# Desktop walking robot for balance-control courses

**Who needs it and why**
- A training company teaches motion control to engineers and builds its own demonstrators.
- It needs a small two-legged walking robot that makes balancing visible. A robot that simply stands on broad support teaches nothing here.

**What it must do**
- Have no stability of its own sideways: control alone keeps it up, on both feet or on one. Students at the back must see what does the balancing.
- Keep its torso over one straight line as it walks ahead.
- Take steps of at least 20 mm ahead and 10 mm aside, lifting each foot at least 5 mm.
- Run a five-minute demonstration on one charge.
- Let trainers change balance settings by radio while it stands.
- Stop every drive with one switch.

**Size and strength**
- Standing, at most 250 mm high, 125 mm wide and 170 mm deep, leads included, to fit the course cases.
- At most 1 kg.
- Take a hand's push of 50 N, from the front at chest height or down on a foot's edge.
- Take the knock of a fall on its side or back, counted as 150 N.

**What it must fit**
- Our chargers for 11.1 V lithium packs, which use a four-pin XH balance plug.

**Use**
- Indoors, dry, on a desk or a smooth mat.
- Trainers repair it between classes with hand tools. A leg must come off without stripping the torso.

**Volume and cost**
- Two robots a year.
- A middle-priced teaching tool: cost matters, but accurate joints and easy repair matter more. Processes and suppliers are open.

The designer's answer:

**Standing on a line**

The brief rules out broad feet. It also wants the torso over one straight line, and that decides where the feet go. With a foot under each hip, 57 mm apart, the weight would have to swing 28.5 mm sideways at every step. At the 1 kg limit, that offset is 9.8 N × 28.5 mm = 0.28 N m to be balanced. So I put both feet on the centre line. Each is a plate with a 70 mm long blade under its inner edge, ending in a land 0.4 mm wide that starts 0.25 mm from the centre. The robot stands on the blades' length fore and aft, and on a knife edge sideways. The two blades have only 0.5 mm between them, so a lifted leg rolls outward 4 mm before it passes.

Something must now push back sideways. A sliding weight would work: to match an offset of 6.8 mm in a 0.9 kg robot, 0.16 kg has to travel 38 mm each way. That fits, but it needs a guide and a linear drive. A reaction wheel runs on its motor's bearings and is easy to see on the chest, so I take the wheel. A 42 mm brushless motor drives it directly, which leaves no gear play in the balance loop. I count on 0.025 N m continuous and 0.06 N m peak. Against 0.9 kg (8.83 N) that holds offsets of 2.8 mm and 6.8 mm.

The wheel is 105 mm across and 5.5 mm thick, with twelve M6 bolts and nuts on an 89 mm circle. At 7.8 g a pair they give 0.094 kg × (44.5 mm)² = 1.9 × 10⁻⁴ kg m², and the plastic rim adds about 0.6 × 10⁻⁴. At 3,000 rpm the wheel stores 0.079 N m s, so at rated torque it reaches full speed in 3 s. It can catch a lean but not hold one. A side step must therefore move the weight across while both blades are down.

**Legs under 250 mm**

Each leg has hip roll, hip pitch, knee and ankle pitch. An ankle roll would have nothing to push against on a knife edge. From hip to knee is 63 mm, from knee to ankle 54 mm, and the ankle is 43 mm above the floor. Straight legs would put the hips at 160 mm and the top of the robot near 277 mm. Crouched, with the hips at 106 mm, it is 224 mm high. The price is knee torque.

In the standing crouch the knee is 54 mm ahead of the hip. Walking with the feet set back 16 mm cuts this to 45 mm in mid stride, though it returns to 52 mm as a foot lands ahead. At 1 kg on one leg that is 9.8 N × 52 mm = 0.51 N m. I choose a metal-geared bus servo with 1.1 N m at stall, about twice that. At 0.9 kg, and with the weight a little ahead of the hips, I estimate 0.35 N m in mid stride and 0.42 at worst. For part of each step that is over the continuous rating, which I put at 0.4. The knee's heat is to be tested, and if it is too much the robot must walk less crouched. Hip roll carries 8.83 N × 28.5 mm = 0.25 N m. In standing and walking the ankle carries at most 8.83 N × 35 mm = 0.31 N m, because the foot then tips. One servo type serves all eight joints, so one spare does too.

The hip's two axes cross. The pitch servo sits between the arms of the roll yoke, and the roll servo lies behind the rear arm. A cross frame holds both cases and carries a brass pivot at the front. The thigh arms are 38 mm long to their screw, so the cross piece between them has its near face 34.5 mm from the axis and clears the frame's front lower corner at 27 mm.

**Keeping play out of the joints**

An arm on the output alone would load the servo's bushes with every sideways force, so each leg joint is a yoke: a drive arm on the output and an idler arm on the boss opposite, or on the brass pivot at the hip's roll joint. I don't want to form the fine 6 mm serration in plastic. A bought aluminium horn goes on the output, and its blade is sunk in the drive arm, in a seat 0.2 mm too narrow.

One screw holds each arm to its cross piece. Alone it would let the arm pivot, so two lugs flank it, 9.4 mm apart. They taper 8 degrees and fit pockets 0.15 mm too small, so the screw wedges them home. At stall each carries 1.1 N m / 9.4 mm = 117 N, about 10 MPa in shear. Pairs of 2 mm dowels locate the cross pieces on feet, pelvis and each other, since the screws there have clearance.

Arms, cross pieces, cheeks and cross frames make 38 pieces a robot, in PA12 sintered from powder. Two robots a year can't pay for moulds, and lugs standing on a filament-printed arm would be loaded between layers, their weak way. The larger, simpler pieces are filament-printed PETG: torso frame, front plate, wheel and feet. The frame prints standing on its pelvis, with sloped corner blocks that need no support. The feet print on their top faces. The wheel is printed solid for balance. Its hub is turned aluminium, because it needs a true bore and threads.

**Current to eight servos**

The 11.1 V pack, 450 mAh, lies strapped on a shelf behind the torso. Its current runs through a 15 A fuse and a 16 A rocker switch that cuts everything. Each leg has its own 7.4 V converter, limited to 10 A against 8 A with four servos stalled. Small servo plugs bear 1 A and a stalled servo takes 2 A, so chaining the servos would overload the first plug. Instead a heavier feed runs to a splice at the hip, and each servo has its own branch. Hip and knee servos draw through both their sockets. An ankle uses one, enough for 0.31 N m at 0.55 N m per amp, or 0.6 A. Jammed, it would draw 2 A and overheat that plug, so at every start, before the ankles move, the controller sets their servos' own current limit to 1 A. The value to send is found with a meter in the lead and the foot held. That leaves 0.55 N m, 1.8 times what an ankle needs. The converters don't count on this limit.

The boards lie flat on the torso. The power board is below, and above it the control board carries a plug-in ESP32 module with radio and an inertial sensor.

**Putting it together**

The legs are built first and screwed under the pelvis. Then come the switch, the motor on its front plate, the boards and their plugs. The hub and weighted wheel follow, since the rim overlaps the plate's upper screws. The battery is last. For repair, a leg comes off at its front pivot screw and rear arm screw, once its feed lead is unplugged and freed from a tie inside the torso. A window in each side wall, 18 mm wide and 13 mm high, reaches that tie; without it, refitting the tie would mean lifting the board stack. A new tie is closed loosely and dropped over its post, the lead's plug is passed up through it and out at the rear, and pliers draw the tie tight. The board stack lifts off after the module and five outside plugs are pulled and four screws removed.

**Against the brief**

Two changes called for below, the wheel's guard and its brake, aren't in the model that follows yet, and they must be before the robot is released.

- Sideways balance: with the wheel off it falls, as asked. Holding it up on one or both feet is to be tested.
- Straight line: the layout allows it, with both blade edges within 0.65 mm of the centre. No joint can steer, so drift is to be tested.
- Steps: the planned gait takes 24 mm ahead and 12 mm aside, lifting 8 and 6 mm. The leg geometry allows it; walking is to be tested. The 8 mm lift uses 11 of the 12 degrees that the knee can fold beyond the crouch.
- Size: met as drawn. It is 224 mm high of 250, under 110 mm wide of 125 with a lead loop beside the right hip, and 149 mm deep of 170 to the hanging balance plug.
- Mass: about 0.9 kg of the 1 kg allowed, an estimate: 0.62 kg is bought parts, the rest made parts and leads. The guard and brake come on top, so the robot is to be weighed with them, and lightened if it is over.
- Accurate joints: not shown. Besides the servos' gear play, the idler arms have 0.3 mm of clearance. The play at the feet is to be measured.
- Desk or mat: the blades' grip on both is to be tested.
- Five minutes: 5 Wh against about 26 W, with both legs at a standing leg's 1.2 A and the wheel at rated torque, gives some 10 minutes after losses. To be timed.
- Radio, switch and chargers: provided for, except that the wheel coasts to rest after the switch cuts its current. It needs a brake that acts when the power goes.
- Fingers near the wheel: missed. At 3,000 rpm it holds 0.079 N m s × 314 rad/s / 2 = 12 J and fingers can reach its spokes, from behind too, so it must run inside a clear guard that covers its front, rim and back. How that clears the thighs, stays within 125 mm and bears the 50 N push and the 150 N fall on its side has to be worked out.
- Leg removal: met. Two screws free the leg, and the tie on its feed lead is cut and refitted through the side window with the boards in place. To pass over its 9 mm post, the 2.5 mm tie needs 11.5 of the window's 13 mm.
- 50 N push: on the rim it bends a spoke to 50 N × 41.5 mm / 76 mm³ = 27 MPa, below PETG's 45 or so, and the 4 mm motor shaft to 50 N × 50.5 mm / 6.3 mm³ = 400 MPa, or about 490 at its set-screw flat, which hardened steel bears: at 50 HRC it yields above 1,000. On a foot's edge the plate sees about 3 MPa. If someone holds the torso, though, the 2.2 N m exceeds the roll servo's stall and it gives way. The maker has to state what its gears bear; if that is under 2.2 N m, the joint needs a slipping coupling.
- 150 N fall: on its side, the shaft sees 150 N × 13.75 mm / 6.3 mm³ = 330 MPa, which it also bears. A harder fall can bend it. On its back, a guard rib reaches past the pack and the boards to take the torso's knock, and the beam behind it sees 29 MPa, of PETG's 45, over its 35 mm span. The rear ends of the roll servos and the battery shelf touch the floor just before it, though. Both are to be tested.
- Cost: not costed. The parts have to be priced before release.

One question stays open. Without power the legs fold, since the servos have no brakes. The buyer is to say whether a trainer can hold the torso then, or a stand is needed.

design.py (build123d, millimetres) builds the pieces and their assembly, and ends with product, the parts list, where each made piece names the folder of its shop programs. Its other words: bodies: what moves as one, the first standing still; joins: how the copies of a body hold; joints: a tree, each at 0 in the pose drawn; cables: drawn only; order: each copy with the way it comes from, and how far; show: about six seconds of the product at work; yearly: how many are made in a year; spec: the ratings, loads, sizes and flows of such a product; drives: what moves each axis; balances: it walks, flies, swims or balances. Part 1 of 2:

FILE: design.py
"""A desktop biped on blade feet, kept upright by a reaction wheel."""

import math

from build123d import *


# ---- Stance ----
LEG_SPACING = 57
SHIN_ANGLE = 55  # forward of upright
THIGH_DIP = 20  # below level
TORSO_LEAN = 4  # backward
WHEEL_ANGLE = 15.5  # first spoke above level

# ---- Bus servo, KRS-3300 case of 32.5 x 26 x 26: output toward -x, flat end toward +z, sockets toward +y ----
SERVO_HALF = 13
SERVO_TAIL, SERVO_NOSE, SERVO_CORNERS = 22, 10.5, (6, 7)  # corners: on the vent side, on the socket side
SERVO_SEAMS = (-2.7, 5.2)
SERVO_HOLE_PITCH, SERVO_HOLE_INSET = 21, 2.5
SERVO_HOLE_TAIL = SERVO_TAIL - SERVO_HOLE_INSET
SERVO_HOLE_NOSE = SERVO_HOLE_TAIL - SERVO_HOLE_PITCH
VENT_COUNT, VENT_PITCH, VENT_Z, VENT_SIZE = 5, 1.65, 9, (5.5, 1.5, 0.9)
SOCKET_X, SOCKET_Z, SOCKET_PITCH, SOCKET_SIZE = 7.3, 12, 6, (4.6, 12, 5)
JOURNAL_D, COLLAR_D = 8, 10
SPLINE_D, SPLINE_ROOT, SPLINE_TEETH, SPLINE_END = 6, 5, 12, 1
HORN_THICK, HORN_REACH, HORN_ROOT, HORN_TIP = 1.8, 11.5, 7, 5  # the servo's stock single-arm horn, sunk in each drive arm
HORN_HOLES, SPLINE_GRIP = (8, HORN_REACH), 0.02  # its link holes; its serration is a light press
IDLER_D, IDLER_END = 6, 2.8

# ---- Screw holes ----
PILOT_D, CLEAR_D, HEAD_SEAT_D = 1.6, 2.3, 4.2  # for 2 mm tapping screws
IDLER_PILOT_D = 2.05  # in the servo's idler boss, for its maker's 2.6 x 4 screw, which only retains the arm
PILOT_PLAY, LEAD_IN = 0.2, 0.4  # of printed seats
HORN_GRIP, LUG_GRIP = 0.2, 0.15  # the seats of a horn's blade and of a lug are this much too narrow, so that no joint has play beyond its servo
DOWEL_D, DOWEL_LENGTH, DOWEL_HOLE, DOWEL_DEPTH = 2, 6, 1.95, 3.2  # ISO 2338, pressed into the nylon bases, and a push fit in feet and pelvis

# ---- Joint base ----
YOKE_HALF, BASE_THICK, BASE_FLOOR = 15, 7, 1.5
BASE_HOLES, BASE_BOSS_D, BASE_SEAT = 20, 6.4, 5.6
BASE_END_WALL, BASE_END_HEIGHT, BASE_RIB, LOW_RIB = 5.5, 6.6, 2.2, 4
BASE_POST, POST_PITCH, POST_POCKET = (4.6, 4.4), 21, (2.6, 2, 2)
LUG_SIZE, LUG_CORNER, LUG_PITCH, LUG_LENGTH, LUG_TAPER = (4, 3), 0.9, 9.4, 1.8, 8  # a pair carries the stall torque; the screw between them wedges them home

# ---- Yoke arms, by the distance from the axis to the base screw ----
ANKLE_ARM, KNEE_ARM, ROLL_ARM, THIGH_ARM = 18, 20, 26, 38
ARM_BOSS_D, ARM_BOSS_THICK, ARM_THICK, ARM_WAIST, ARM_EDGE = 15, 4.2, 3.6, 12.4, 1.2
ARM_HUB_D, ARM_HUB_LENGTH, ARM_SEAT, ARM_BEVEL = 10, 1.7, 2.8, 2.4
HORN_SEAT, HORN_SCREW_HOLE, HORN_RECESS_D, IDLER_RECESS_D = 2.9, 3.2, 6.8, 9.6
PIVOT_PLAY, PIVOT_END_PLAY = 0.3, 0.2  # of the idler arms
GUIDE_HOLE = 19  # from the axis: the spare screw hole of the front roll arms

# ---- Cheeks that hold a servo on a base ----
CHEEK_THICK, CHEEK_SEAT, CHEEK_PAD, CHEEK_GRIP = 1.7, 0.9, 4, 6.5
THIGH_GAP, SHIN_GAP = 0.5, 1.5  # between base and servo
KNEE_OFFSET = 12  # of the knee axis below the thigh arms
THIGH_LENGTH = THIGH_ARM + 1.5 * BASE_THICK + THIGH_GAP + SERVO_HALF
SHIN_LENGTH = KNEE_ARM + 1.5 * BASE_THICK + SHIN_GAP + SERVO_TAIL

# ---- Hip cross frame ----
ROLL_SERVO_Y = 2 * YOKE_HALF + ARM_BOSS_THICK
CROSS_FLOOR, CROSS_LIP, CROSS_TOP, CROSS_POST_R, CROSS_PLAY = 2, 6, 4.5, 7, 0.1
CROSS_ARCH, CROSS_SIDE_LOW, CROSS_SIDE_HIGH = 16, (3, -11), (9, -3)  # between the floor bars; y and z of the side wall's step
CROSS_WINDOW = (16.4, -12, 5.2, 12)  # y, z, width, height
PIVOT_FLATS, PIVOT_HEAD, PIVOT_SCREW_D, PIVOT_CHAMFER = 9, 0.8, 2.5, 0.3  # the front roll pivot
PIVOT_LENGTH = YOKE_HALF + IDLER_END - SERVO_HALF - CROSS_PLAY

# ---- Feet ----
FOOT_WIDTH, FOOT_LENGTH, FOOT_THICK, FOOT_TOP = 47.5, 70, 4.5, 21.5
BLADE_THICK, BLADE_LAND, BLADE_GAP = 5, 0.4, 0.25  # gap: from the centre line
ANKLE_Z = FOOT_TOP + ANKLE_ARM + BASE_THICK / 2

# ---- Torso, from the point midway between the hips ----
TORSO_WIDTH, TORSO_FRONT = 56, -27
TORSO_REAR, TORSO_WALL = 34, 2.5
TORSO_BOTTOM, TORSO_TOP, FLOOR_THICK = ROLL_ARM + BASE_THICK / 2, 96.5, 3
DECK = TORSO_BOTTOM + FLOOR_THICK
PELVIS_WIDTH = 85
PELVIS_DEPTH, SHELF_WIDTH, SHELF_STOP = 28, 59, (2, 3.5)  # a stop at each end of the battery: thickness, height
GUARD_REAR, GUARD_THICK, GUARD_FOOT, GUARD_TOP, GUARD_BEAM = 56, 4, 63, 90, 4  # shelf and guard rib reach past battery and boards, and take a backward fall
BLOCK = 8  # corner blocks and sill
PLATE_BOTTOM, PLATE_THICK, PLATE_SEAT = 28, 3, 2
PLATE_SCREWS = [(x, z) for x in (-21, 21) for z in (33.5, 92)]
SIDE_WINDOW, SWITCH_WINDOW = (7, 58, 10, 21), (16, 70, 10, 12)  # for the motor's plug and the switch lead: y, z, width, height
LEAD_WINDOW = (20, DECK + 6.5, 18, 13)  # in both side walls: reaches the lead ties under the boards
REAR_WINDOW = (15, 71, 14, 10)  # x, z, width, height
LEAD_SLOTS, LEAD_SLOT_SIZE = [(-14, 24.5), (13, 24.5)], (7, 13)
LEAD_POST, LEAD_TIE = (5, 4, 9), (2.5, 0.8)  # the post in front of each slot; width and thickness of its tie
LEAD_POSTS = [(x, y - (LEAD_SLOT_SIZE[1] + LEAD_POST[1]) / 2) for x, y in LEAD_SLOTS]
SWITCH_AT, SWITCH_BODY, SWITCH_BLADES = (-11, 74), (19, 12.7), 7  # x, z
SWITCH_DEPTH, SWITCH_BLADE, RECEPTACLE, RECEPTACLE_FLAG = 11, (0.8, 4.8, 6.1), (3.6, 7.5, 9), 9  # 4.8 mm push-on terminals
BATTERY_SIZE = (54, 17, 27)
STRAP_WIDTH, STRAP_THICK, STRAP_REAR = 10, 1, 52  # it lies in a notch of the shelf

# ---- Reaction wheel and its motor ----
WHEEL_Z, WHEEL_BACK = 62, -38
WHEEL_D, WHEEL_BORE, WHEEL_THICK, SPOKE_WIDTH, SPOKES, SPOKE_BLEND = 105, 75, 5.5, 15, 3, 3
WEIGHTS, WEIGHT_CIRCLE, WEIGHT_HOLE, WEIGHT_LENGTH = 12, 89, 6.4, 12
HUB_D, HUB_LENGTH, HUB_CHAMFER = 18, 6, 0.3
HUB_CIRCLE, HUB_SCREWS, HUB_SCREW_D, HUB_SCREW_ANGLE = 12, 4, 2.5, 15
SET_SCREW_D, SET_SCREW_ANGLE = 3, HUB_SCREW_ANGLE + 45
SHAFT_D, SHAFT_LENGTH = 4, 18  # hardened and ground as the motor is sold, about 50 HRC
SHAFT_FLAT = 1.5  # from the axis, ground for the set screw
MOTOR_HOLES = 36.5
MOTOR_D, MOTOR_LENGTH, MOTOR_FLANGE, MOTOR_FLANGE_THICK, MOTOR_PILOT_D = 42, 38, 44, 3.5, 12
MOTOR_SOCKET_X = -24

# ---- Boards, in the torso's x and y ----
BOARD_WIDTH, BOARD_FRONT, BOARD_REAR, BOARD_THICK, BOARD_GAP, BOARD_CORNER = 70, -30, 43.5, 1.6, 2.5, 2
CONTROL_Z = TORSO_TOP + BOARD_THICK + BOARD_GAP
STACK_HOLES, STACK_HOLE_D = [(x, y) for x in (-31.5, 31.5) for y in (-26.5, 40)], 2.7
DECK_HOLES, DECK_HOLE_D = [(-10.5, -23.5), (10.5, -23.5), (-21.5, 27.5), (21.5, 27.5)], 2.2
ACCESS_D = 4.5  # passes the deck screws through the control board
PIN_PITCH, PIN_D, PIN_HOLE, PIN_SPACER, STRIP_HEIGHT = 2.54, 0.6, 1.0, 2.5, 8.5  # 0.1 inch headers
HEADER_AT, HEADER_PINS = (-31.5, 0), 12
MODULE_AT, MODULE_PINS, MODULE_ROWS, MODULE_SIZE = (-2, 20), 19, 25.4, (54, 28)  # ESP32-DevKitC
SENSOR_AT, SENSOR_PINS, SENSOR_SIZE = (0, -4), 8, (21, 16)  # GY-521
SOCKET_ROW, MOTOR_PLUG_X, LEG_PLUG_X = 39.3, -18, (9, 22)  # under the rear edge, outside the torso
SOCKET_COLUMN, BATTERY_PLUG_Y, SWITCH_PLUG_Y = 31.4, 30, 10.5  # under the left edge, outside the torso

# ---- Connectors: pins, pitch, board hole, socket (length, width, height), plug (length, width, height), depth of mating ----
ZH3 = dict(pins=3, pitch=1.5, plug=(4.5, 3.4, 4.6), depth=4.2)  # JST ZH
PH8 = dict(pins=8, pitch=2, hole=0.75, socket=(17.9, 4.5, 6), plug=(16.6, 3.2, 6.8), depth=4.8)  # JST PH
XH4 = dict(pins=4, pitch=2.5, plug=(10.8, 4.1, 7.8))  # JST XH
XT30 = dict(pins=2, pitch=5, hole=1.8, socket=(10.2, 5.2, 9), plug=(8.8, 3.8, 12), depth=6)  # Amass XT30
MR30 = dict(pins=3, pitch=3.5, hole=1.9, socket=(11.9, 5.2, 9), plug=(10.5, 3.8, 12), depth=6)  # Amass MR30
WIRE_D, HARNESS_D, FEED_D, MAIN_D = 0.9, 1, 1.5, 2.2  # AWG 26, 24, 20 and 18, over the insulation
SPLICE_AT, SPLICE_SIZE = (29.5, -12), (6.5, 11, 14)  # y and z on the roll servo's side, where a leg's feed branches
KEY, PLUG_GRIP = (1.0, 0.4), 0.04  # the rib that keys a plug, and how tight it sits

ON_FLOOR = (Align.CENTER, Align.CENTER, Align.MIN)
HANGING = (Align.CENTER, Align.CENTER, Align.MAX)


def sin(degrees):
    return math.sin(math.radians(degrees))


def cos(degrees):
    return math.cos(math.radians(degrees))


def row(count, pitch):
    return [(k - (count - 1) / 2) * pitch for k in range(count)]


def top_edges(part):
    return part.faces().sort_by(Axis.Z)[-1].outer_wire().edges()


def serration(grip=0.0):
    """The section of the servo's output."""
    step = 360 / SPLINE_TEETH
    flank = [(-0.4, SPLINE_ROOT), (-0.1, SPLINE_D), (0.1, SPLINE_D), (0.4, SPLINE_ROOT)]
    with BuildSketch() as section:
        Polygon(*[((d - grip) / 2 * cos((k + f) * step), (d - grip) / 2 * sin((k + f) * step)) for k in range(SPLINE_TEETH) for f, d in flank], align=None)
    return section.sketch


def horn_outline(play=0.0, grip=0.0):
    """The horn's hub and its blade, toward -y. Its seat has play round the hub, and grips the blade."""
    root, tip = (HORN_ROOT - grip) / 2, (HORN_TIP - grip) / 2
    with BuildSketch() as outline:
        Circle((ARM_HUB_D + play) / 2)
        Polygon((root, 0), (-root, 0), (-tip, -HORN_REACH), (tip, -HORN_REACH), align=None)
        with Locations((0, -HORN_REACH)):
            Circle(tip)
    return outline.sketch


def plug_section(kind, grip=0.0):
    length, width, _ = kind["plug"]
    with BuildSketch() as section:
        Rectangle(length + grip, width + grip)
        with Locations((length / 4, width / 2)):
            Rectangle(KEY[0], 2 * KEY[1])
    return section.sketch


# ================================ Legs ================================


def make_arm(length, driven, hub=False, reversed_foot=False):
    """A yoke arm: axis along z, inner face on z = 0, foot toward -y. A driven one is pressed onto the servo's horn."""
    end, boss, waist = -length - BASE_THICK / 2, ARM_BOSS_D / 2, ARM_WAIST / 2
    foot = ARM_BOSS_THICK if reversed_foot else ARM_THICK
    edge = [(waist, 0), (waist, -length + 7), (boss, -length + 3), (boss, end + ARM_BEVEL), (boss - ARM_BEVEL, end)]
    with BuildPart() as arm:
        with BuildSketch() as outline:
            Circle(boss - 0.2)
            Polygon(*[(-x, y) for x, y in edge], *edge[::-1], align=None)
            fillet(outline.vertices().filter_by_position(Axis.Y, -length + 2, -1), 6)
            fillet(outline.vertices().filter_by_position(Axis.Y, end - 1, end + ARM_BEVEL + 0.1), 2)
        extrude(amount=ARM_THICK)
        fillet(top_edges(arm), ARM_EDGE)
        Cylinder(boss, ARM_BOSS_THICK, align=ON_FLOOR)
        fillet(top_edges(arm), ARM_EDGE)
        if reversed_foot:  # a pad as high as the boss bears on the base
            with BuildSketch(), Locations((0, -length)):
                RectangleRounded(ARM_BOSS_D - 0.8, BASE_THICK - 1.4, 2.2)
            extrude(amount=foot)
        else:
            with BuildSketch(Plane.YZ):
                Polygon((end, ARM_THICK), (end, ARM_THICK - ARM_BEVEL), (end + ARM_BEVEL, ARM_THICK), align=None)
            extrude(amount=boss, both=True, mode=Mode.SUBTRACT)
        if driven:
            extrude(horn_outline(PILOT_PLAY, HORN_GRIP), amount=HORN_THICK, mode=Mode.SUBTRACT)
            chamfer(arm.faces().sort_by(Axis.Z)[0].inner_wires().edges(), LEAD_IN)
            with Locations((0, 0, ARM_BOSS_THICK)):
                CounterBoreHole(HORN_SCREW_HOLE / 2, HORN_RECESS_D / 2, ARM_BOSS_THICK - HORN_SEAT)
        else:
            bore = (IDLER_D + PIVOT_PLAY) / 2
            if hub:
                Cylinder(ARM_HUB_D / 2, ARM_HUB_LENGTH, align=HANGING)
            with Locations((0, 0, ARM_BOSS_THICK)):
                CounterBoreHole(bore, IDLER_RECESS_D / 2, ARM_BOSS_THICK - IDLER_END + PIVOT_END_PLAY)
            with Locations((0, 0, -ARM_HUB_LENGTH if hub else 0)):
                Cone(bore + LEAD_IN, bore, LEAD_IN, align=ON_FLOOR, mode=Mode.SUBTRACT)
        outside, inside = Plane.XY.offset(foot), Plane(origin=(0, 0, 0), x_dir=(-1, 0, 0), z_dir=(0, 0, -1))
        head_side, lug_side = (inside, outside) if reversed_foot else (outside, inside)
        with Locations(head_side * Pos(0, -length)):
            CounterBoreHole(CLEAR_D / 2, HEAD_SEAT_D / 2, foot - ARM_SEAT)
        with Locations(*[lug_side * Pos(x, -length) for x in row(2, LUG_PITCH)]):
            add(lug())
    return arm.part


def lug():
    with BuildPart() as tenon:
        with BuildSketch():
            RectangleRounded(*LUG_SIZE, LUG_CORNER)
        extrude(amount=LUG_LENGTH, taper=LUG_TAPER)
        chamfer(top_edges(tenon), 0.3)
    return tenon.part


def make_ankle_drive_arm():
    return make_arm(ANKLE_ARM, True)


def make_ankle_idler_arm():
    return make_arm(ANKLE_ARM, False, hub=True)


def make_knee_drive_arm():
    return make_arm(KNEE_ARM, True)


def make_knee_idler_arm():
    return make_arm(KNEE_ARM, False, hub=True)


def make_thigh_drive_arm():
    return make_arm(THIGH_ARM, True)


def make_thigh_idler_arm():
    return make_arm(THIGH_ARM, False, hub=True)


def make_roll_drive_arm():
    """The roll servo lies outside its yoke, so this arm's horn faces away from the base."""
    return make_arm(ROLL_ARM, True, reversed_foot=True)


def make_roll_idler_arm():
    with BuildPart() as arm:
        add(make_arm(ROLL_ARM, False))
        with Locations((0, -GUIDE_HOLE, ARM_THICK)):
            Hole(PILOT_D / 2)
    return arm.part


def make_base(rib_height, bolted):
    """The ribbed cross piece of a yoke: flat back on z = 0, the arms on its ends along x."""
    corner, inner = BASE_HOLES / 2, YOKE_HALF - BASE_END_WALL
    end_wall = [(inner, -corner), (YOKE_HALF - 2.5, -corner - 1), (YOKE_HALF, -ARM_BOSS_D / 2), (YOKE_HALF, ARM_BOSS_D / 2), (YOKE_HALF - 2.5, corner + 1), (inner, corner)]
    with BuildPart() as base:
        with BuildSketch():
            Rectangle(2 * inner, BASE_HOLES - 2)
            Polygon((1, 0), (inner, 1 - inner), (inner, inner - 1), align=None, mode=Mode.SUBTRACT)  # windows for the leads
            Polygon((-1, 0), (-inner, inner - 1), (-inner, 1 - inner), align=None, mode=Mode.SUBTRACT)
        extrude(amount=BASE_FLOOR)
        with BuildSketch():
            for angle in (45, -45):
                Rectangle(BASE_HOLES / cos(45), BASE_RIB, rotation=angle)
            Rectangle(BASE_RIB, BASE_HOLES)
        extrude(amount=rib_height)
        with BuildSketch():
            Polygon(*end_wall, align=None)
            mirror(about=Plane.YZ)
        extrude(amount=BASE_END_HEIGHT)
        with BuildSketch():
            with GridLocations(BASE_HOLES, BASE_HOLES, 2, 2):
                Circle(BASE_BOSS_D / 2)
            with GridLocations(0, POST_PITCH, 1, 2):
                RectangleRounded(*BASE_POST, 0.6)
        extrude(amount=BASE_THICK)
        with Locations((0, 0, BASE_THICK)), GridLocations(BASE_HOLES, BASE_HOLES, 2, 2):
            if bolted:
                CounterBoreHole(CLEAR_D / 2, HEAD_SEAT_D / 2, BASE_THICK - BASE_SEAT)
            else:
                Hole(PILOT_D / 2)
        if bolted:
            with Locations((0, 0, BASE_THICK)), GridLocations(0, POST_PITCH, 1, 2):
                Box(*POST_POCKET, align=HANGING, mode=Mode.SUBTRACT)
        with Locations(*[Pos(0, y) * Rot(180, 0, 0) for y in row(2, POST_PITCH)]):  # two dowels locate and clock its back
            Hole(DOWEL_HOLE / 2, DOWEL_DEPTH)
        for hand in (1, -1):
            face = Pos(0, 0, BASE_THICK / 2) * side(hand, YOKE_HALF)
            with Locations(face):
                Hole(PILOT_D / 2, BASE_END_WALL + 0.5)
            with BuildSketch(Plane(face)), GridLocations(LUG_PITCH, 0, 2, 1):
                RectangleRounded(LUG_SIZE[0] - LUG_GRIP, LUG_SIZE[1] - LUG_GRIP, LUG_CORNER - LUG_GRIP / 2)
            extrude(amount=-LUG_LENGTH - 0.5, taper=LUG_TAPER, mode=Mode.SUBTRACT)
    return base.part


def make_yoke_base():
    return make_base(BASE_THICK, bolted=False)


def make_bolted_base():
    """Its low ribs pass the leads, and clear the ankle servo's nose."""
    return make_base(LOW_RIB, bolted=True)


def make_cheek(gap, holes, flange):
    """Holds a servo on a bolted base: the base screw at the origin, the servo's face on z = 0."""
    start, servo = -BASE_THICK / 2 - 0.1, -BASE_THICK / 2 - gap
    left, right, step = holes[0] - 3, holes[1] + 3, YOKE_HALF - SERVO_HALF
    pad = [(7, BASE_THICK / 2 - 0.2), (7, start + 1), (4, servo - 3.5)]
    with BuildPart() as cheek:
        with BuildSketch() as plate:
            with Locations((left, start)):
                Rectangle(right - left, start - servo + CHEEK_GRIP, align=(Align.MIN, Align.MAX))
            fillet(plate.vertices().group_by(Axis.Y)[0], 3)
        extrude(amount=CHEEK_THICK)
        with BuildSketch(Plane.XY.offset(step)) as outline:
            Polygon(*pad[::-1], *[(-x, y) for x, y in pad], align=None)
            fillet(outline.vertices(), 1.5)
        extrude(amount=CHEEK_PAD - step)
        fillet(top_edges(cheek), 0.6)
        with BuildSketch(Plane.XY.offset(CHEEK_THICK)):
            add(outline.sketch_local)
            split(bisect_by=Plane.XZ.offset(-start), keep=Keep.TOP)
        extrude(amount=step - CHEEK_THICK)
        if flange:  # meets the other cheek's flange across the servo's end
            with Locations((left, servo, 0)):
                Box(right - left, gap - 0.35, SERVO_HALF - 0.1, align=(Align.MIN, Align.MIN, Align.MAX))
        with Locations((0, 0, CHEEK_PAD)):
            Hole(CLEAR_D / 2)
        with Locations(*[(x, servo - SERVO_HOLE_INSET, CHEEK_THICK) for x in holes]):
            CounterBoreHole(CLEAR_D / 2, HEAD_SEAT_D / 2, CHEEK_THICK - CHEEK_SEAT, CHEEK_THICK)
        with Locations(*[Pos(x, 0, step) * Rot(180, 0, 0) for x in row(2, LUG_PITCH)]):
            add(lug())
    return cheek.part


def make_shin_cheek():
    return make_cheek(SHIN_GAP, row(2, SERVO_HOLE_PITCH), flange=True)


def make_left_thigh_cheek():
    return make_cheek(THIGH_GAP, (KNEE_OFFSET - SERVO_HOLE_TAIL, KNEE_OFFSET - SERVO_HOLE_NOSE), flange=False)


def make_right_thigh_cheek():
    with BuildPart() as cheek:
        add(mirror(make_left_thigh_cheek(), Plane.YZ, mode=Mode.PRIVATE))
    return cheek.part


def make_cross_frame():
    """Holds the pitch servo at the origin and the roll servo behind it, and carries the front roll pivot."""
    inner, outer = SERVO_HALF + CROSS_PLAY, SERVO_HALF + CHEEK_THICK
    seat, bottom, wall = -SERVO_TAIL, -SERVO_TAIL - CROSS_FLOOR, ROLL_SERVO_Y - SERVO_HALF
    half, arch = SERVO_HOLE_PITCH / 2, CROSS_ARCH / 2 - 1
    with BuildPart() as frame:
        with BuildSketch(Plane.YZ) as profile:  # side walls and the two floor bars
            Polygon(
                (-outer, bottom), (-arch, bottom), (CROSS_FLOOR - arch, seat), (arch - CROSS_FLOOR, seat), (arch, bottom), (wall + CROSS_LIP, bottom), (wall + CROSS_LIP, seat),
                (wall, seat), (wall, CROSS_SIDE_HIGH[1]), CROSS_SIDE_HIGH, CROSS_SIDE_LOW, (-outer, CROSS_SIDE_LOW[1]), align=None)
            fillet([v for v in profile.vertices() if v.X < SERVO_HALF], 2)
            with Locations(CROSS_WINDOW[:2]):  # for the leads
                RectangleRounded(*CROSS_WINDOW[2:], 1.5, mode=Mode.SUBTRACT)
        extrude(amount=outer, both=True)
        with Locations((0, wall, seat)):
            Box(2 * inner, 2 * wall, SERVO_TAIL, align=(Align.CENTER, Align.MAX, Align.MIN), mode=Mode.SUBTRACT)
        with Locations((0, 0, seat)):
            Box(2 * inner, CROSS_ARCH, 2 * CROSS_FLOOR, mode=Mode.SUBTRACT)
        with BuildSketch(Plane.XZ.offset(-SERVO_HALF)), Locations((0, CROSS_SIDE_HIGH[1])):  # lead-in for the pitch servo
            Trapezoid(2 * (inner + LEAD_IN), 2 * LEAD_IN, 60, rotation=180, align=(Align.CENTER, Align.MIN))
        extrude(amount=2 * SERVO_HALF, mode=Mode.SUBTRACT)
        with BuildSketch(Plane.XZ.offset(-wall)) as rear:
            with Locations((0, seat)):
                Rectangle(2 * outer, CROSS_TOP - seat, align=(Align.CENTER, Align.MIN))
            fillet(rear.vertices().group_by(Axis.Y)[-1], 3)
            with Locations((0, ARM_HUB_D / 2)):
                SlotCenterToCenter(ARM_HUB_D, ARM_HUB_D + 1, rotation=90, mode=Mode.SUBTRACT)
        extrude(amount=CHEEK_THICK)
        with BuildSketch(Plane.XZ.offset(inner)):
            Circle(CROSS_POST_R)
            Polygon((-8, bottom + 1), (8, bottom + 1), (CROSS_POST_R, 0), (-CROSS_POST_R, 0), align=None)
        extrude(amount=outer - inner)
        with BuildSketch(Plane.XZ.offset(inner)):  # keys the pivot's head, which the pitch servo shuts in
            RegularPolygon((PIVOT_FLATS + PILOT_PLAY) / 2, 6, major_radius=False)
        extrude(amount=PIVOT_HEAD, mode=Mode.SUBTRACT)
        with Locations(Plane.XZ.offset(outer)):
            Hole((IDLER_D + PILOT_PLAY) / 2, CHEEK_THICK)
        seats = [side(hand, outer) * Pos(y, -SERVO_HOLE_TAIL) for hand in (1, -1) for y in (-half, half)]
        seats += [Plane.XZ.offset(CHEEK_THICK - wall) * Pos(x, -z) for x in (-half, half) for z in (SERVO_HOLE_TAIL, SERVO_HOLE_NOSE)]
        with Locations(*seats):
            CounterBoreHole(CLEAR_D / 2, HEAD_SEAT_D / 2, CHEEK_THICK - CHEEK_SEAT, CHEEK_THICK)
    return frame.part


def make_roll_pivot():
    """From hexagon bar: the head on z = 0, the journal as large as a servo's idler boss."""
    with BuildPart() as pivot:
        with BuildSketch():
            RegularPolygon(PIVOT_FLATS / 2, 6, major_radius=False)
        extrude(amount=PIVOT_HEAD)
        Cylinder(IDLER_D / 2, PIVOT_LENGTH, align=ON_FLOOR)
        chamfer(top_edges(pivot), PIVOT_CHAMFER)
        Hole(PIVOT_SCREW_D / 2)
    return pivot.part


def make_left_foot():
    """The centre line is x = 0, and the blade's edge stands on z = 0."""
    under, bevel = FOOT_TOP - FOOT_THICK, BLADE_THICK - BLADE_GAP - BLADE_LAND
    with BuildPart() as foot:
        with BuildSketch(Plane.XZ):
            Polygon((BLADE_GAP, 0), (BLADE_GAP + BLADE_LAND, 0), (BLADE_THICK, bevel), (BLADE_THICK, under), (FOOT_WIDTH, under), (FOOT_WIDTH, FOOT_TOP), (BLADE_GAP, FOOT_TOP), align=None)
        extrude(amount=FOOT_LENGTH / 2, both=True)
        with Locations((LEG_SPACING / 2, 0, FOOT_TOP)):
            with GridLocations(BASE_HOLES, BASE_HOLES, 2, 2):
                Hole(PILOT_D / 2)
            with GridLocations(0, POST_PITCH, 1, 2):
                Hole(DOWEL_D / 2)
    return foot.part


def make_right_foot():
    with BuildPart() as foot:
        add(mirror(make_left_foot(), Plane.YZ, mode=Mode.PRIVATE))
    return foot.part


# ================================ Torso and wheel ================================


def make_torso_frame():
    """Pelvis, three walls, the battery shelf and the guard rib, open at the front and on top."""
    inner, back = TORSO_WIDTH / 2 - TORSO_WALL, TORSO_REAR - TORSO_WALL
    from_front = (Align.CENTER, Align.MIN)
    with BuildPart() as frame:
        with BuildSketch(Plane.XY.offset(TORSO_BOTTOM)) as floor:
            with Locations((0, TORSO_FRONT)):
                Rectangle(TORSO_WIDTH, TORSO_REAR - TORSO_FRONT, align=from_front)
            with Locations((0, TORSO_REAR)):
                Rectangle(SHELF_WIDTH, GUARD_REAR - TORSO_REAR, align=from_front)
            Rectangle(PELVIS_WIDTH, PELVIS_DEPTH)
            fillet([v for v in floor.vertices() if TORSO_FRONT < v.Y < back or v.Y > STRAP_REAR], 3)
            with Locations((0, STRAP_REAR)):
                Rectangle(STRAP_WIDTH + 2, GUARD_REAR - STRAP_REAR, align=from_front, mode=Mode.SUBTRACT)
            with Locations(*LEAD_SLOTS):
                RectangleRounded(*LEAD_SLOT_SIZE, 2, mode=Mode.SUBTRACT)
            with Locations((0, back)):
                Rectangle(STRAP_WIDTH + 2, 2 * STRAP_THICK, align=(Align.CENTER, Align.MAX), mode=Mode.SUBTRACT)
            with GridLocations(LEG_SPACING, 0, 2, 1):
                with GridLocations(BASE_HOLES, BASE_HOLES, 2, 2):
                    Circle(CLEAR_D / 2, mode=Mode.SUBTRACT)
                with GridLocations(POST_PITCH, 0, 2, 1):
                    Circle(DOWEL_D / 2, mode=Mode.SUBTRACT)
        extrude(amount=FLOOR_THICK)
        with Locations((0, TORSO_REAR, DECK)), GridLocations(SHELF_WIDTH - SHELF_STOP[0], 0, 2, 1):
            Box(SHELF_STOP[0], BATTERY_SIZE[1], SHELF_STOP[1], align=(Align.CENTER, Align.MIN, Align.MIN))
        with BuildSketch(Plane.XY.offset(DECK)), Locations((0, TORSO_FRONT)):
            Rectangle(TORSO_WIDTH, TORSO_REAR - TORSO_FRONT, align=from_front)
            Rectangle(2 * inner, back - TORSO_FRONT, align=from_front, mode=Mode.SUBTRACT)
        extrude(amount=TORSO_TOP - DECK)
        with Locations(*[(x, y, DECK) for x, y in LEAD_POSTS]):  # the leg leads are tied to these
            Box(*LEAD_POST, align=ON_FLOOR)
        with Locations((0, TORSO_FRONT, TORSO_BOTTOM)):  # sill
            Box(2 * inner, BLOCK, BLOCK, align=(Align.CENTER, Align.MIN, Align.MIN))
        with BuildSketch(Plane.XZ.offset(-TORSO_FRONT), Plane.XZ.offset(BLOCK - back)):  # corner blocks, sloped to print without support
            Polygon((inner, TORSO_TOP), (inner - BLOCK, TORSO_TOP), (inner - BLOCK, TORSO_TOP - BLOCK), (inner, TORSO_TOP - 2 * BLOCK), align=None)
            mirror(about=Plane.YZ)
        extrude(amount=-BLOCK)
        with BuildSketch(Plane.YZ):  # a beam along the rear wall's top backs the guard rib
            Polygon((back, TORSO_TOP), (back - GUARD_BEAM, TORSO_TOP), (back - GUARD_BEAM, GUARD_TOP), (back, GUARD_TOP - GUARD_BEAM), align=None)
        extrude(amount=inner, both=True)
        with BuildSketch(Plane.YZ) as rib:
            Polygon((TORSO_REAR, GUARD_FOOT), (GUARD_REAR, GUARD_FOOT + GUARD_REAR - TORSO_REAR), (GUARD_REAR, GUARD_TOP), (TORSO_REAR, GUARD_TOP), align=None)
            fillet(rib.vertices().group_by(Axis.X)[-1], 3)
        extrude(amount=GUARD_THICK / 2, both=True)
        for hand, (y, z, *size) in ((-1, SIDE_WINDOW), (1, SWITCH_WINDOW), (-1, LEAD_WINDOW), (1, LEAD_WINDOW)):
            with Locations(side(hand, inner) * Pos(hand * y, z)):
                Box(*size, TORSO_WALL, align=ON_FLOOR, mode=Mode.SUBTRACT)
        with BuildSketch(Plane.XZ.offset(-TORSO_REAR)):
            with Locations(REAR_WINDOW[:2]):
                RectangleRounded(*REAR_WINDOW[2:], 2)
            with Locations(SWITCH_AT):  # cut-out of a 19 x 13 snap-in rocker
                Rectangle(SWITCH_BODY[0] + 0.2, SWITCH_BODY[1] + 0.2, rotation=90)
                with Locations((0, SWITCH_BODY[0] / 2 + 0.1)):  # shortens the bridge, under the bezel
                    Trapezoid(SWITCH_BODY[1] + 0.2, 0.8, 45, align=from_front)
            with Locations((0, DECK + BATTERY_SIZE[2])):
                Rectangle(STRAP_WIDTH + 2, 2 * STRAP_THICK, align=from_front)
        extrude(amount=TORSO_WALL, mode=Mode.SUBTRACT)
        with Locations(*[Plane.XZ.offset(-TORSO_FRONT) * Pos(*at) for at in PLATE_SCREWS]):
            Hole(PILOT_D / 2, BLOCK)
        with Locations(*[(x, y, TORSO_TOP) for x, y in DECK_HOLES[2:]]):
            Hole(PILOT_D / 2, BLOCK - 1)
    return frame.part


def make_front_plate():
    """Carries the motor. It lies on its back: x and y are the torso's x and height, the back is z = 0."""
    with BuildPart() as plate:
        with Locations((0, PLATE_BOTTOM)):
            Box(TORSO_WIDTH, TORSO_TOP - PLATE_BOTTOM, PLATE_THICK, align=(Align.CENTER, Align.MIN, Align.MIN))
        with Locations((0, TORSO_TOP)):  # ledge under the power board
            Box(TORSO_WIDTH - 2 * (TORSO_WALL + BLOCK) - 0.4, BLOCK - 1, BLOCK - 1, align=(Align.CENTER, Align.MAX, Align.MAX))
        with Locations((0, WHEEL_Z, PLATE_THICK)):
            with GridLocations(MOTOR_HOLES, MOTOR_HOLES, 2, 2):
                Hole(3.4 / 2)
        with Locations(Pos(0, WHEEL_Z) * Rot(180, 0, 0)):
            CounterSinkHole((MOTOR_PILOT_D + PILOT_PLAY) / 2, (MOTOR_PILOT_D + PILOT_PLAY) / 2 + LEAD_IN, counter_sink_angle=90)
        with Locations(*[(x, z, PLATE_THICK) for x, z in PLATE_SCREWS]):
            CounterBoreHole(CLEAR_D / 2, HEAD_SEAT_D / 2, PLATE_THICK - PLATE_SEAT)
        with Locations(*[Pos(x, TORSO_TOP, TORSO_FRONT - y) * Rot(-90, 0, 0) for x, y in DECK_HOLES[:2]]):
            Hole(PILOT_D / 2, BLOCK)
    return plate.part


def make_wheel():
    with BuildPart() as wheel:
        with BuildSketch() as face:
            Circle(WHEEL_D / 2)
            Circle(WHEEL_BORE / 2, mode=Mode.SUBTRACT)
            with PolarLocations(0, SPOKES):
                Rectangle(WEIGHT_CIRCLE / 2, SPOKE_WIDTH, align=(Align.MIN, Align.CENTER))
            fillet(face.vertices().sort_by_distance((0, 0, 0))[:SPOKES], SPOKE_BLEND)
        extrude(amount=WHEEL_THICK)
        chamfer(wheel.faces().filter_by(Axis.Z).edges(), 0.4)
        with Locations((0, 0, WHEEL_THICK)):
            with PolarLocations(WEIGHT_CIRCLE / 2, WEIGHTS):
                Hole(WEIGHT_HOLE / 2)
            with PolarLocations(HUB_CIRCLE / 2, HUB_SCREWS, HUB_SCREW_ANGLE):
                Hole((HUB_SCREW_D + 0.3) / 2)
        with Locations(Rot(180, 0, 0)):
            CounterSinkHole((SHAFT_D + PILOT_PLAY) / 2, (SHAFT_D + PILOT_PLAY) / 2 + LEAD_IN, counter_sink_angle=90)
    return wheel.part


def make_hub():
    with BuildPart() as hub:
        Cylinder(HUB_D / 2, HUB_LENGTH, align=ON_FLOOR)
        Hole(SHAFT_D / 2)  # H7 on the 4 mm motor shaft
        chamfer(hub.faces().filter_by(Axis.Z).edges(), HUB_CHAMFER)
        with PolarLocations(HUB_CIRCLE / 2, HUB_SCREWS, HUB_SCREW_ANGLE):
            Hole(HUB_SCREW_D / 2)
        with Locations(Rot(0, 0, SET_SCREW_ANGLE) * Pos(0, 0, HUB_LENGTH / 2) * Rot(0, 90, 0)):
            Cylinder(SET_SCREW_D / 2, HUB_D, align=ON_FLOOR, mode=Mode.SUBTRACT)
    return hub.part


# ================================ Boards ================================

HEADER_HOLES = [(HEADER_AT[0], HEADER_AT[1] + y) for y in row(HEADER_PINS, PIN_PITCH)]
MODULE_HOLES = [(MODULE_AT[0] + x, MODULE_AT[1] + y) for y in row(2, MODULE_ROWS) for x in row(MODULE_PINS, PIN_PITCH)]
# With its chip up and its header at the rear, the GY-521 reads VCC, GND, SCL, SDA, XDA, XCL, AD0, INT from +x to -x.
SENSOR_HOLES = [(SENSOR_AT[0] - x, SENSOR_AT[1]) for x in row(SENSOR_PINS, PIN_PITCH)]
# The power board is fitted with its parts downward, so its x is the torso's -x. On it: harness, right leg, left leg, battery, switch.
BOARD_SOCKETS = [
    (Pos(-MOTOR_PLUG_X, SOCKET_ROW), PH8),
    *[(Pos(-x, SOCKET_ROW), MR30) for x in LEG_PLUG_X],
    *[(Pos(-SOCKET_COLUMN, y) * Rot(0, 0, -90), XT30) for y in (BATTERY_PLUG_Y, SWITCH_PLUG_Y)],
]
SOCKET_HOLES = [[tuple((place * Pos(x, 0)).position)[:2] for x in row(kind["pins"], kind["pitch"])] for place, kind in BOARD_SOCKETS]  # from pin 1


def make_board(holes):
    with BuildPart() as board:
        with BuildSketch():
            with Locations((0, BOARD_FRONT)):
                RectangleRounded(BOARD_WIDTH, BOARD_REAR - BOARD_FRONT, BOARD_CORNER, align=(Align.CENTER, Align.MIN))
            for d, places in holes:
                with Locations(*places):
                    Circle(d / 2, mode=Mode.SUBTRACT)
        extrude(amount=BOARD_THICK)
    return board.part


def make_control_board():
    return make_board([(STACK_HOLE_D, STACK_HOLES), (ACCESS_D, DECK_HOLES), (PIN_HOLE, HEADER_HOLES + MODULE_HOLES + SENSOR_HOLES)])


def make_power_board():
    holes = [(d, [(-x, y) for x, y in places]) for d, places in [(STACK_HOLE_D, STACK_HOLES), (DECK_HOLE_D, DECK_HOLES), (PIN_HOLE, HEADER_HOLES)]]
    return make_board(holes + [(kind["hole"], places) for (_, kind), places in zip(BOARD_SOCKETS, SOCKET_HOLES)])


# ================================ Bought parts ================================


def make_servo_case():
    with BuildPart() as case:
        with BuildSketch(Plane.YZ) as profile:
            with Locations((0, -SERVO_NOSE)):
                Rectangle(2 * SERVO_HALF, SERVO_NOSE + SERVO_TAIL, align=(Align.CENTER, Align.MIN))
            fillet(profile.vertices().group_by(Axis.X)[0].sort_by(Axis.Y)[0], SERVO_CORNERS[0])
            fillet(profile.vertices().group_by(Axis.X)[-1].sort_by(Axis.Y)[0], SERVO_CORNERS[1])
            fillet(profile.vertices().group_by(Axis.Y)[-1], 1)
        extrude(amount=SERVO_HALF, both=True)
        chamfer(case.faces().filter_by(Axis.X).edges(), 0.4)
        with BuildSketch(*[Plane.YZ.offset(x) for x in SERVO_SEAMS]):  # seams of the three-part case
            add(profile.sketch_local)
            offset(profile.sketch_local, -0.4, mode=Mode.SUBTRACT)
        extrude(amount=0.2, both=True, mode=Mode.SUBTRACT)
        with Locations(*[(SERVO_HALF, -SERVO_HALF, VENT_Z + z) for z in row(VENT_COUNT, VENT_PITCH)]):
            Box(*VENT_SIZE, align=(Align.MAX, Align.MIN, Align.CENTER), mode=Mode.SUBTRACT)
        with Locations(side(1, SERVO_HALF)):
            Cylinder(IDLER_D / 2, YOKE_HALF + IDLER_END - SERVO_HALF, align=ON_FLOOR)
        chamfer(case.faces().sort_by(Axis.X)[-1].edges(), 0.3)
        with Locations(side(1, YOKE_HALF + IDLER_END)):
            Hole(IDLER_PILOT_D / 2, 5)
        with Locations(side(-1, SERVO_HALF)):
            Hole(JOURNAL_D / 2 + 0.03, 6)
        with Locations(side(-1, SERVO_HALF - 5)):
            Cylinder(COLLAR_D / 2 + 0.1, 2.1, mode=Mode.SUBTRACT)
        with Locations(*[side(hand, SERVO_HALF) * Pos(y, z) for hand in (1, -1) for y in row(2, SERVO_HOLE_PITCH) for z in (SERVO_HOLE_TAIL, SERVO_HOLE_NOSE)]):
            Hole(PILOT_D / 2, 6)
        with Locations(SOCKETS):
            Box(SOCKET_SIZE[1], SOCKET_SIZE[0], SOCKET_SIZE[2], align=HANGING, mode=Mode.SUBTRACT)
    return case.part


def make_servo_output():
    """Along z, with z = 0 at the inner face of its arm."""
    face = SERVO_HALF - YOKE_HALF
    with BuildPart() as output:
        with Locations((0, 0, face - 5)):
            Cylinder(COLLAR_D / 2, 2)
            Cylinder(JOURNAL_D / 2, 5.1, align=ON_FLOOR)
        extrude(Plane.XY.offset(face) * serration(), amount=SPLINE_END - face)
        with Locations((0, 0, SPLINE_END)):
            Hole(3 / 2, 6.5)
    return output.part


def make_servo_horn():
    """Along z, with z = 0 at the inner face of its arm; its web bears on the output's end."""
    with BuildPart() as horn:
        extrude(horn_outline(), amount=HORN_THICK)
        Cylinder(ARM_HUB_D / 2, ARM_HUB_LENGTH, align=HANGING)
        extrude(Plane.XY.offset(SPLINE_END) * serration(SPLINE_GRIP), amount=-SPLINE_END - ARM_HUB_LENGTH, mode=Mode.SUBTRACT)
        Hole(HORN_SCREW_HOLE / 2)
        with Locations(*[(0, -y) for y in HORN_HOLES]):
            Hole(PILOT_D / 2)
    return horn.part


def make_servo_sockets():
    with BuildPart() as sockets:
        Box(SOCKET_SIZE[1], SOCKET_SIZE[0], SOCKET_SIZE[2], align=HANGING)
        for x in row(2, SOCKET_PITCH):
            extrude(Pos(x, 0) * plug_section(ZH3), amount=-ZH3["depth"], mode=Mode.SUBTRACT)
    return sockets.part


def make_plug(kind):
    """Its nose is on z = 0, and the wires leave from the top."""
    with BuildPart() as plug:
        extrude(plug_section(kind, PLUG_GRIP), amount=kind["plug"][2])
    return plug.part


def make_socket(kind):
    """Stands on its board at z = 0."""
    height = kind["socket"][2]
    with BuildPart() as socket:
        Box(*kind["socket"], align=ON_FLOOR)
        extrude(Plane.XY.offset(height) * plug_section(kind), amount=-kind["depth"], mode=Mode.SUBTRACT)
        with GridLocations(kind["pitch"], 0, kind["pins"], 1):
            Cylinder(kind["hole"] / 2 - 0.1, BOARD_THICK + 1, align=HANGING)
    return socket.part


def make_motor_body():
    """Outer-rotor brushless motor with driver and encoder: flange face on z = 0, the body toward -z."""
    with BuildPart() as motor:
        with BuildSketch():
            RectangleRounded(MOTOR_FLANGE, MOTOR_FLANGE, 4)
        extrude(amount=-MOTOR_FLANGE_THICK)
        Cylinder(MOTOR_D / 2, MOTOR_LENGTH, align=HANGING)
        chamfer(motor.faces().sort_by(Axis.Z)[0].edges(), 1)
        Cylinder(MOTOR_PILOT_D / 2, PLATE_THICK - 0.5, align=ON_FLOOR)
        chamfer(top_edges(motor), 0.4)
        with Locations((0, 0, -MOTOR_LENGTH + 8)):  # seam between can and driver cover
            Cylinder(MOTOR_D / 2, 0.6, mode=Mode.SUBTRACT)
            Cylinder(MOTOR_D / 2 - 0.6, 0.6)
        with Locations(MOTOR_SOCKET):
            Box(*PH8["socket"][:2], 9, align=HANGING)
        extrude(MOTOR_SOCKET * plug_section(PH8), amount=-PH8["depth"], mode=Mode.SUBTRACT)
        with GridLocations(MOTOR_HOLES, MOTOR_HOLES, 2, 2):
            Hole(3 / 2, MOTOR_FLANGE_THICK)
        Hole(SHAFT_D / 2 + 0.02, MOTOR_LENGTH - 4)
        with Locations((0, 0, -16)):
            Cylinder(18.5, 20.1, mode=Mode.SUBTRACT)
    return motor.part


def make_motor_rotor():
    with BuildPart() as rotor:
        Cylinder(SHAFT_D / 2, SHAFT_LENGTH, align=ON_FLOOR)
        chamfer(top_edges(rotor), 0.3)
        Cylinder(SHAFT_D / 2, MOTOR_LENGTH - 5, align=HANGING)
        with Locations((0, 0, -16)):
            Cylinder(18, 20)
        with Locations(Rot(0, 0, SET_SCREW_ANGLE) * Pos(SHAFT_FLAT, 0, TORSO_FRONT - WHEEL_BACK - HUB_LENGTH / 2)):
            Box(SHAFT_D, SHAFT_D, HUB_LENGTH - 2, align=(Align.MIN, Align.CENTER, Align.CENTER), mode=Mode.SUBTRACT)
    return rotor.part


def make_screw(d, length, head_d, head_height, dome, point=0.0):
    """A cross-recessed screw: it bears on z = 0, and its shank points to -z."""
    tip, r = point or 0.12 * d, head_d / 2
    with BuildPart() as screw:
        with BuildSketch(Plane.XZ):
            with BuildLine():
                Polyline((r, head_height - dome), (r, 0), (d / 2, 0), (d / 2, tip - length), (0.1 * d if point else d / 2 - tip, -length), (0, -length), (0, head_height), (r - dome, head_height))
                RadiusArc((r - dome, head_height), (r, head_height - dome), 1.6 * dome)
            make_face()
        revolve(axis=Axis.Z)
        with Locations((0, 0, head_height)):
            for angle in (0, 90):
                Box(d, 0.22 * d, 0.6 * head_height, rotation=(0, 0, angle), align=HANGING, mode=Mode.SUBTRACT)
    return screw.part


def make_tapping_screw(length):
    return make_screw(2, length, 3.8, 1.66, 0.7, point=1.6)


def hexagon(flats, height):
    """A nut's or a bolt head's blank, chamfered at both ends."""
    corner = flats / 2 / cos(30)
    drop = 0.8 * (corner - flats / 2)
    with BuildPart() as blank:
        with BuildSketch():
            RegularPolygon(corner, 6)
        extrude(amount=height)
        with BuildSketch(Plane.XZ):
            Polygon((0, 0), (flats / 2 - 0.05, 0), (corner + 0.05, drop), (corner + 0.05, height - drop), (flats / 2 - 0.05, height), (0, height), align=None)
        revolve(axis=Axis.Z, mode=Mode.INTERSECT)
    return blank.part


def make_nut(d, flats, height):
    with BuildPart() as nut:
        add(hexagon(flats, height))
        Hole(d / 2)
    return nut.part


def make_weight_bolt():
    with BuildPart() as bolt:
        Cylinder(6 / 2, WEIGHT_LENGTH, align=HANGING)
        chamfer(bolt.faces().sort_by(Axis.Z)[0].edges(), 0.6)
        with Locations((0, 0, -WEIGHT_LENGTH)):  # the cupped end of a rolled thread
            Cone(1.9, 1.4, 0.3, align=ON_FLOOR, mode=Mode.SUBTRACT)
        add(hexagon(10, 4))
    return bolt.part


def make_dowel():
    with BuildPart() as dowel:
        Cylinder(DOWEL_D / 2, DOWEL_LENGTH, align=ON_FLOOR)
        chamfer(dowel.faces().filter_by(Axis.Z).edges(), 0.2)
    return dowel.part


def make_set_screw():
    with BuildPart() as screw:
        Cylinder(SET_SCREW_D / 2, 6, align=HANGING)
        chamfer(screw.faces().sort_by(Axis.Z)[0].edges(), 0.36)
        with BuildSketch():
            RegularPolygon(1.5 / 2, 6, major_radius=False)
        extrude(amount=-2, mode=Mode.SUBTRACT)
    return screw.part


def make_board_spacer():
    with BuildPart() as spacer:
        Cylinder(5 / 2, BOARD_GAP, align=ON_FLOOR)
        Hole(STACK_HOLE_D / 2)
    return spacer.part


def make_strip(pins, height, above, sockets=False):
    """A row of 0.1 inch pins or sockets along x, standing on its board at z = 0."""
    with BuildPart() as strip:
        Box(pins * PIN_PITCH, PIN_PITCH, height, align=ON_FLOOR)
        with GridLocations(PIN_PITCH, 0, pins, 1):
            with Locations((0, 0, -BOARD_THICK - 1)):
                Box(PIN_D, PIN_D, BOARD_THICK + 1 + height + above, align=ON_FLOOR)
            if sockets:
                with Locations((0, 0, height)):
                    Box(PIN_D, PIN_D, 6.5, align=HANGING, mode=Mode.SUBTRACT)
    return strip.part


def make_controller_module():
    """ESP32-DevKitC: its headers rest on z = 0, USB toward -x."""
    deck = PIN_SPACER + BOARD_THICK
    with BuildPart() as module:
        with GridLocations(0, MODULE_ROWS, 1, 2):
            Box(MODULE_PINS * PIN_PITCH, PIN_PITCH, PIN_SPACER, align=ON_FLOOR)
        with Locations((0, 0, PIN_SPACER)):
            Box(*MODULE_SIZE, BOARD_THICK, align=ON_FLOOR)
        with Locations((0, 0, -6)), GridLocations(PIN_PITCH, MODULE_ROWS, MODULE_PINS, 2):
            Box(PIN_D + PLUG_GRIP, PIN_D + PLUG_GRIP, 6 + deck + 1, align=ON_FLOOR)
        for x, y, size in [(16, 0, (25.5, 18, 0.8)), (12.5, 0, (17.5, 16, 3.1)), (-25, 0, (5.6, 7.5, 2.6)), (-23.5, 8, (4, 3, 2)), (-23.5, -8, (4, 3, 2)), (-14, 0, (5, 5, 0.9)), (-5, 4, (3.5, 6.5, 1.6))]:
            with Locations((x, y, deck)):  # radio, its shield, USB socket, two buttons, bridge, regulator
                Box(*size, align=ON_FLOOR)
    return module.part


def make_sensor_module():
    """GY-521 with its MPU-6050, soldered on its header."""
    middle = PIN_PITCH / 2 - SENSOR_SIZE[1] / 2
    with BuildPart() as module:
        add(make_strip(SENSOR_PINS, PIN_SPACER, BOARD_THICK + 1))
        with Locations((0, middle, PIN_SPACER)):
            Box(*SENSOR_SIZE, BOARD_THICK, align=ON_FLOOR)
            Box(4, 4, BOARD_THICK + 0.9, align=ON_FLOOR)
    return module.part


def make_battery():
    with BuildPart() as battery:
        Box(*BATTERY_SIZE, align=ON_FLOOR)
        fillet(battery.edges(), 2)
    return battery.part

def make_battery_strap():
    """Round the pack, the shelf and the rear wall: origin at the shelf's inner lower edge."""
    depth, height = TORSO_WALL + STRAP_REAR - TORSO_REAR, FLOOR_THICK + BATTERY_SIZE[2]
    pack = TORSO_WALL + BATTERY_SIZE[1]
    with BuildPart() as strap:
        with BuildSketch(Plane.YZ, mode=Mode.PRIVATE) as bundle:
            Polygon((0, 0), (depth, 0), (depth, FLOOR_THICK), (pack, height - 1.5), (pack - 1.5, height), (0, height), align=None)
        with BuildSketch(Plane.YZ):
            offset(bundle.sketch_local, STRAP_THICK)
            add(bundle.sketch_local, mode=Mode.SUBTRACT)
        extrude(amount=STRAP_WIDTH / 2, both=True)
    return strap.part


def make_main_switch():
    flank, catch = SWITCH_BODY[1] / 2, -TORSO_WALL - 0.05
    with BuildPart() as switch:
        Box(21, 15, 2, align=ON_FLOOR)
        Box(*SWITCH_BODY, SWITCH_DEPTH, align=HANGING)
        with Locations((0, 0, -SWITCH_DEPTH)), GridLocations(SWITCH_BLADES, 0, 2, 1):
            Box(*SWITCH_BLADE, align=HANGING)
        with BuildSketch(Plane.XZ):
            Polygon((-8.3, 2), (8.3, 2), (8.3, 5.1), (-8.3, 3), align=None)
        extrude(amount=5, both=True)
        with BuildSketch(Plane.YZ):  # barbs
            Polygon((flank, catch - 3), (flank + 0.5, catch), (flank, catch), align=None)
            mirror(about=Plane.YZ)
        extrude(amount=3, both=True)
    return switch.part


def make_switch_receptacle():
    """An insulated flag receptacle: its mouth on z = 0, the wire leaving toward -y."""
    with BuildPart() as receptacle:
        Box(*RECEPTACLE, align=HANGING)
        with Locations((0, 0, -RECEPTACLE[2])):
            Box(RECEPTACLE[0], RECEPTACLE_FLAG, RECEPTACLE[0], align=(Align.CENTER, Align.MAX, Align.MIN))
        Box(SWITCH_BLADE[0] - PLUG_GRIP, SWITCH_BLADE[1], SWITCH_BLADE[2] + 0.4, align=HANGING, mode=Mode.SUBTRACT)
    return receptacle.part


def make_lead_tie():
    """Round a post at the origin and the three wires behind it."""
    width, thick = LEAD_TIE
    with BuildPart() as tie:
        with BuildSketch(), Locations((0, FEED_D / 2)):
            RectangleRounded(LEAD_POST[0] + 2 * thick, LEAD_POST[1] + FEED_D + 2 * thick, thick)
            Rectangle(LEAD_POST[0], LEAD_POST[1] + FEED_D, mode=Mode.SUBTRACT)
        extrude(amount=width)
        with Locations((0, -LEAD_POST[1] / 2)):
            Box(3.5, 3, width + 1, align=(Align.CENTER, Align.MAX, Align.MIN))
    return tie.part


def make_cable_tie():
    with BuildPart() as tie:
        Cylinder(3, 3.5)
        with Locations((3.5, 0)):
            Box(2.5, 3.5, 3.5)
        Hole(2.2)
    return tie.part


def make_lead_splice():
    """Three soldered joints, one for each pole, sleeved singly and together."""
    with BuildPart() as splice:
        Box(*SPLICE_SIZE)
        fillet(splice.edges(), 0.8)
    return splice.part


# ================================ Places ================================


def side(hand, distance):
    """A face at that distance along +x (hand 1) or -x (hand -1): its z points outward, its y up."""
    return Rot(0, 0, 90 - 90 * hand) * Plane.YZ.offset(distance).location


def point(place, *at):
    return [round(v, 4) for v in (place * Pos(*at)).position] if at else [round(v, 4) for v in place.position]


def way(place, *along):
    return [round(v, 6) for v in ((place * Pos(*along)).position - place.position).normalized()]


SOCKETS = Plane(origin=(SOCKET_X, SERVO_HALF, SOCKET_Z), x_dir=(0, 0, 1), z_dir=(0, 1, 0)).location  # on a servo
MOTOR_SOCKET = Plane(origin=(MOTOR_SOCKET_X, SIDE_WINDOW[1] - WHEEL_Z, TORSO_FRONT - SIDE_WINDOW[0]), x_dir=(0, -1, 0), z_dir=(-1, 0, 0)).location  # on the motor

# A link's frame has its origin on the joint above it, x along that axis, and the link toward -z. The right leg comes first.
LEGS = row(2, LEG_SPACING)
ANKLES = [Pos(x, 0, ANKLE_Z) for x in LEGS]
SHINS = [ankle * Rot(SHIN_ANGLE, 0, 0) * Pos(0, 0, SHIN_LENGTH) for ankle in ANKLES]
THIGHS = [Pos(shin.position) * Rot(THIGH_DIP - 90, 0, 0) * Pos(0, -KNEE_OFFSET, THIGH_LENGTH) for shin in SHINS]
HIPS = [Pos(thigh.position) * Rot(-TORSO_LEAN, 0, 0) for thigh in THIGHS]
ROLLS = [hip * Plane(origin=(0, 0, 0), x_dir=(0, -1, 0), z_dir=(0, 0, -1)).location for hip in HIPS]
TORSO = HIPS[0] * Pos(LEG_SPACING / 2, 0, 0)
FRONT = TORSO * Pos(0, TORSO_FRONT, 0) * Rot(90, 0, 0)
MOTOR = FRONT * Pos(0, WHEEL_Z)
WHEEL = MOTOR * Pos(0, 0, TORSO_FRONT - WHEEL_BACK) * Rot(0, 0, WHEEL_ANGLE)
CONTROL = TORSO * Pos(0, 0, CONTROL_Z + BOARD_THICK)  # the control board's top
SWITCH = TORSO * Pos(SWITCH_AT[0], TORSO_REAR, SWITCH_AT[1]) * Rot(-90, 0, 90)
RECEPTACLES = [SWITCH * Pos(x, 0, -SWITCH_DEPTH) for x in row(2, SWITCH_BLADES)]
BATTERY = TORSO * Pos(0, TORSO_REAR + BATTERY_SIZE[1] / 2, DECK)
BALANCE_PLUG = TORSO * Pos(-33, 66, 56) * Rot(180, 0, 90)
CABLE_TIE = TORSO * Pos(-44, 11, 73) * Rot(0, 0, -60)
SOCKET_PLACES = [TORSO * Pos(0, 0, TORSO_TOP) * Rot(0, 180, 0) * place for place, _ in BOARD_SOCKETS]
PLUG_PLACES = [place * Pos(0, 0, kind["socket"][2] - kind["depth"]) for place, (_, kind) in zip(SOCKET_PLACES, BOARD_SOCKETS)]
MOTOR_PLUG = MOTOR * MOTOR_SOCKET * Pos(0, 0, -PH8["depth"])
SPLICES = [hip * Pos(SERVO_HALF + SPLICE_SIZE[0] / 2, *SPLICE_AT) for hip in HIPS]

ROLL_SERVOS = [hip * Plane(origin=(0, ROLL_SERVO_Y, 0), x_dir=(0, 1, 0), z_dir=(0, 0, -1)).location for hip in HIPS]
PITCH_SERVOS = [hip * Rot(0, 180, 0) for hip in HIPS]
KNEE_SERVOS = [thigh * Pos(0, KNEE_OFFSET, -THIGH_LENGTH) * Rot(90, 0, 0) for thigh in THIGHS]
ANKLE_SERVOS = [shin * Pos(0, 0, -SHIN_LENGTH) * Rot(0, 0, 180) for shin in SHINS]

# Copies are numbered through both legs, joint by joint: roll, pitch, knee, ankle.
SERVOS = ROLL_SERVOS + PITCH_SERVOS + KNEE_SERVOS + ANKLE_SERVOS
YOKES = [(link, length, hand) for links, length, hand in [(ROLLS, ROLL_ARM, -1), (THIGHS, THIGH_ARM, 1), (SHINS, KNEE_ARM, -1), (ANKLES, ANKLE_ARM, 1)] for link in links]  # hand: the driven side
DRIVE_ARMS = [servo * side(-1, YOKE_HALF) for servo in ROLL_SERVOS] + [link * side(hand, YOKE_HALF) for link, _, hand in YOKES[2:]]
IDLER_ARMS = [link * side(-hand, YOKE_HALF) for link, _, hand in YOKES]
PIVOTS = [place * Pos(0, 0, IDLER_END - PIVOT_LENGTH) for place in IDLER_ARMS[:2]]
IDLER_SCREWS = [place * Pos(0, 0, IDLER_END) * Rot(0, 0, 35) for place in IDLER_ARMS]
BASES = [link * Pos(0, 0, -length - BASE_THICK / 2) for link, length, _ in YOKES]
BOLTED_BASES = [base * Rot(0, 180, 0) for base in BASES[2:6]] + BASES[6:]
DOWELS = [base * Pos(0, y, -DOWEL_LENGTH / 2) for base in BASES for y in row(2, POST_PITCH)]
CORNERS = [(x, y) for x in row(2, BASE_HOLES) for y in row(2, BASE_HOLES)]
ARM_SCREWS = [link * side(h, YOKE_HALF + ARM_SEAT) * Pos(0, -length) for link, length, hand in YOKES for h in (hand, -hand)]
CHEEKS = [link * side(hand, SERVO_HALF) * Pos(0, -length - BASE_THICK) for link, length, _ in YOKES[2:6] for hand in (1, -1)]
SERVO_PLUGS = [servo * SOCKETS * Pos(x, 0, -ZH3["depth"]) for servo in SERVOS[:6] for x in row(2, SOCKET_PITCH)] + [servo * SOCKETS * Pos(SOCKET_PITCH / 2, 0, -ZH3["depth"]) for servo in ANKLE_SERVOS]
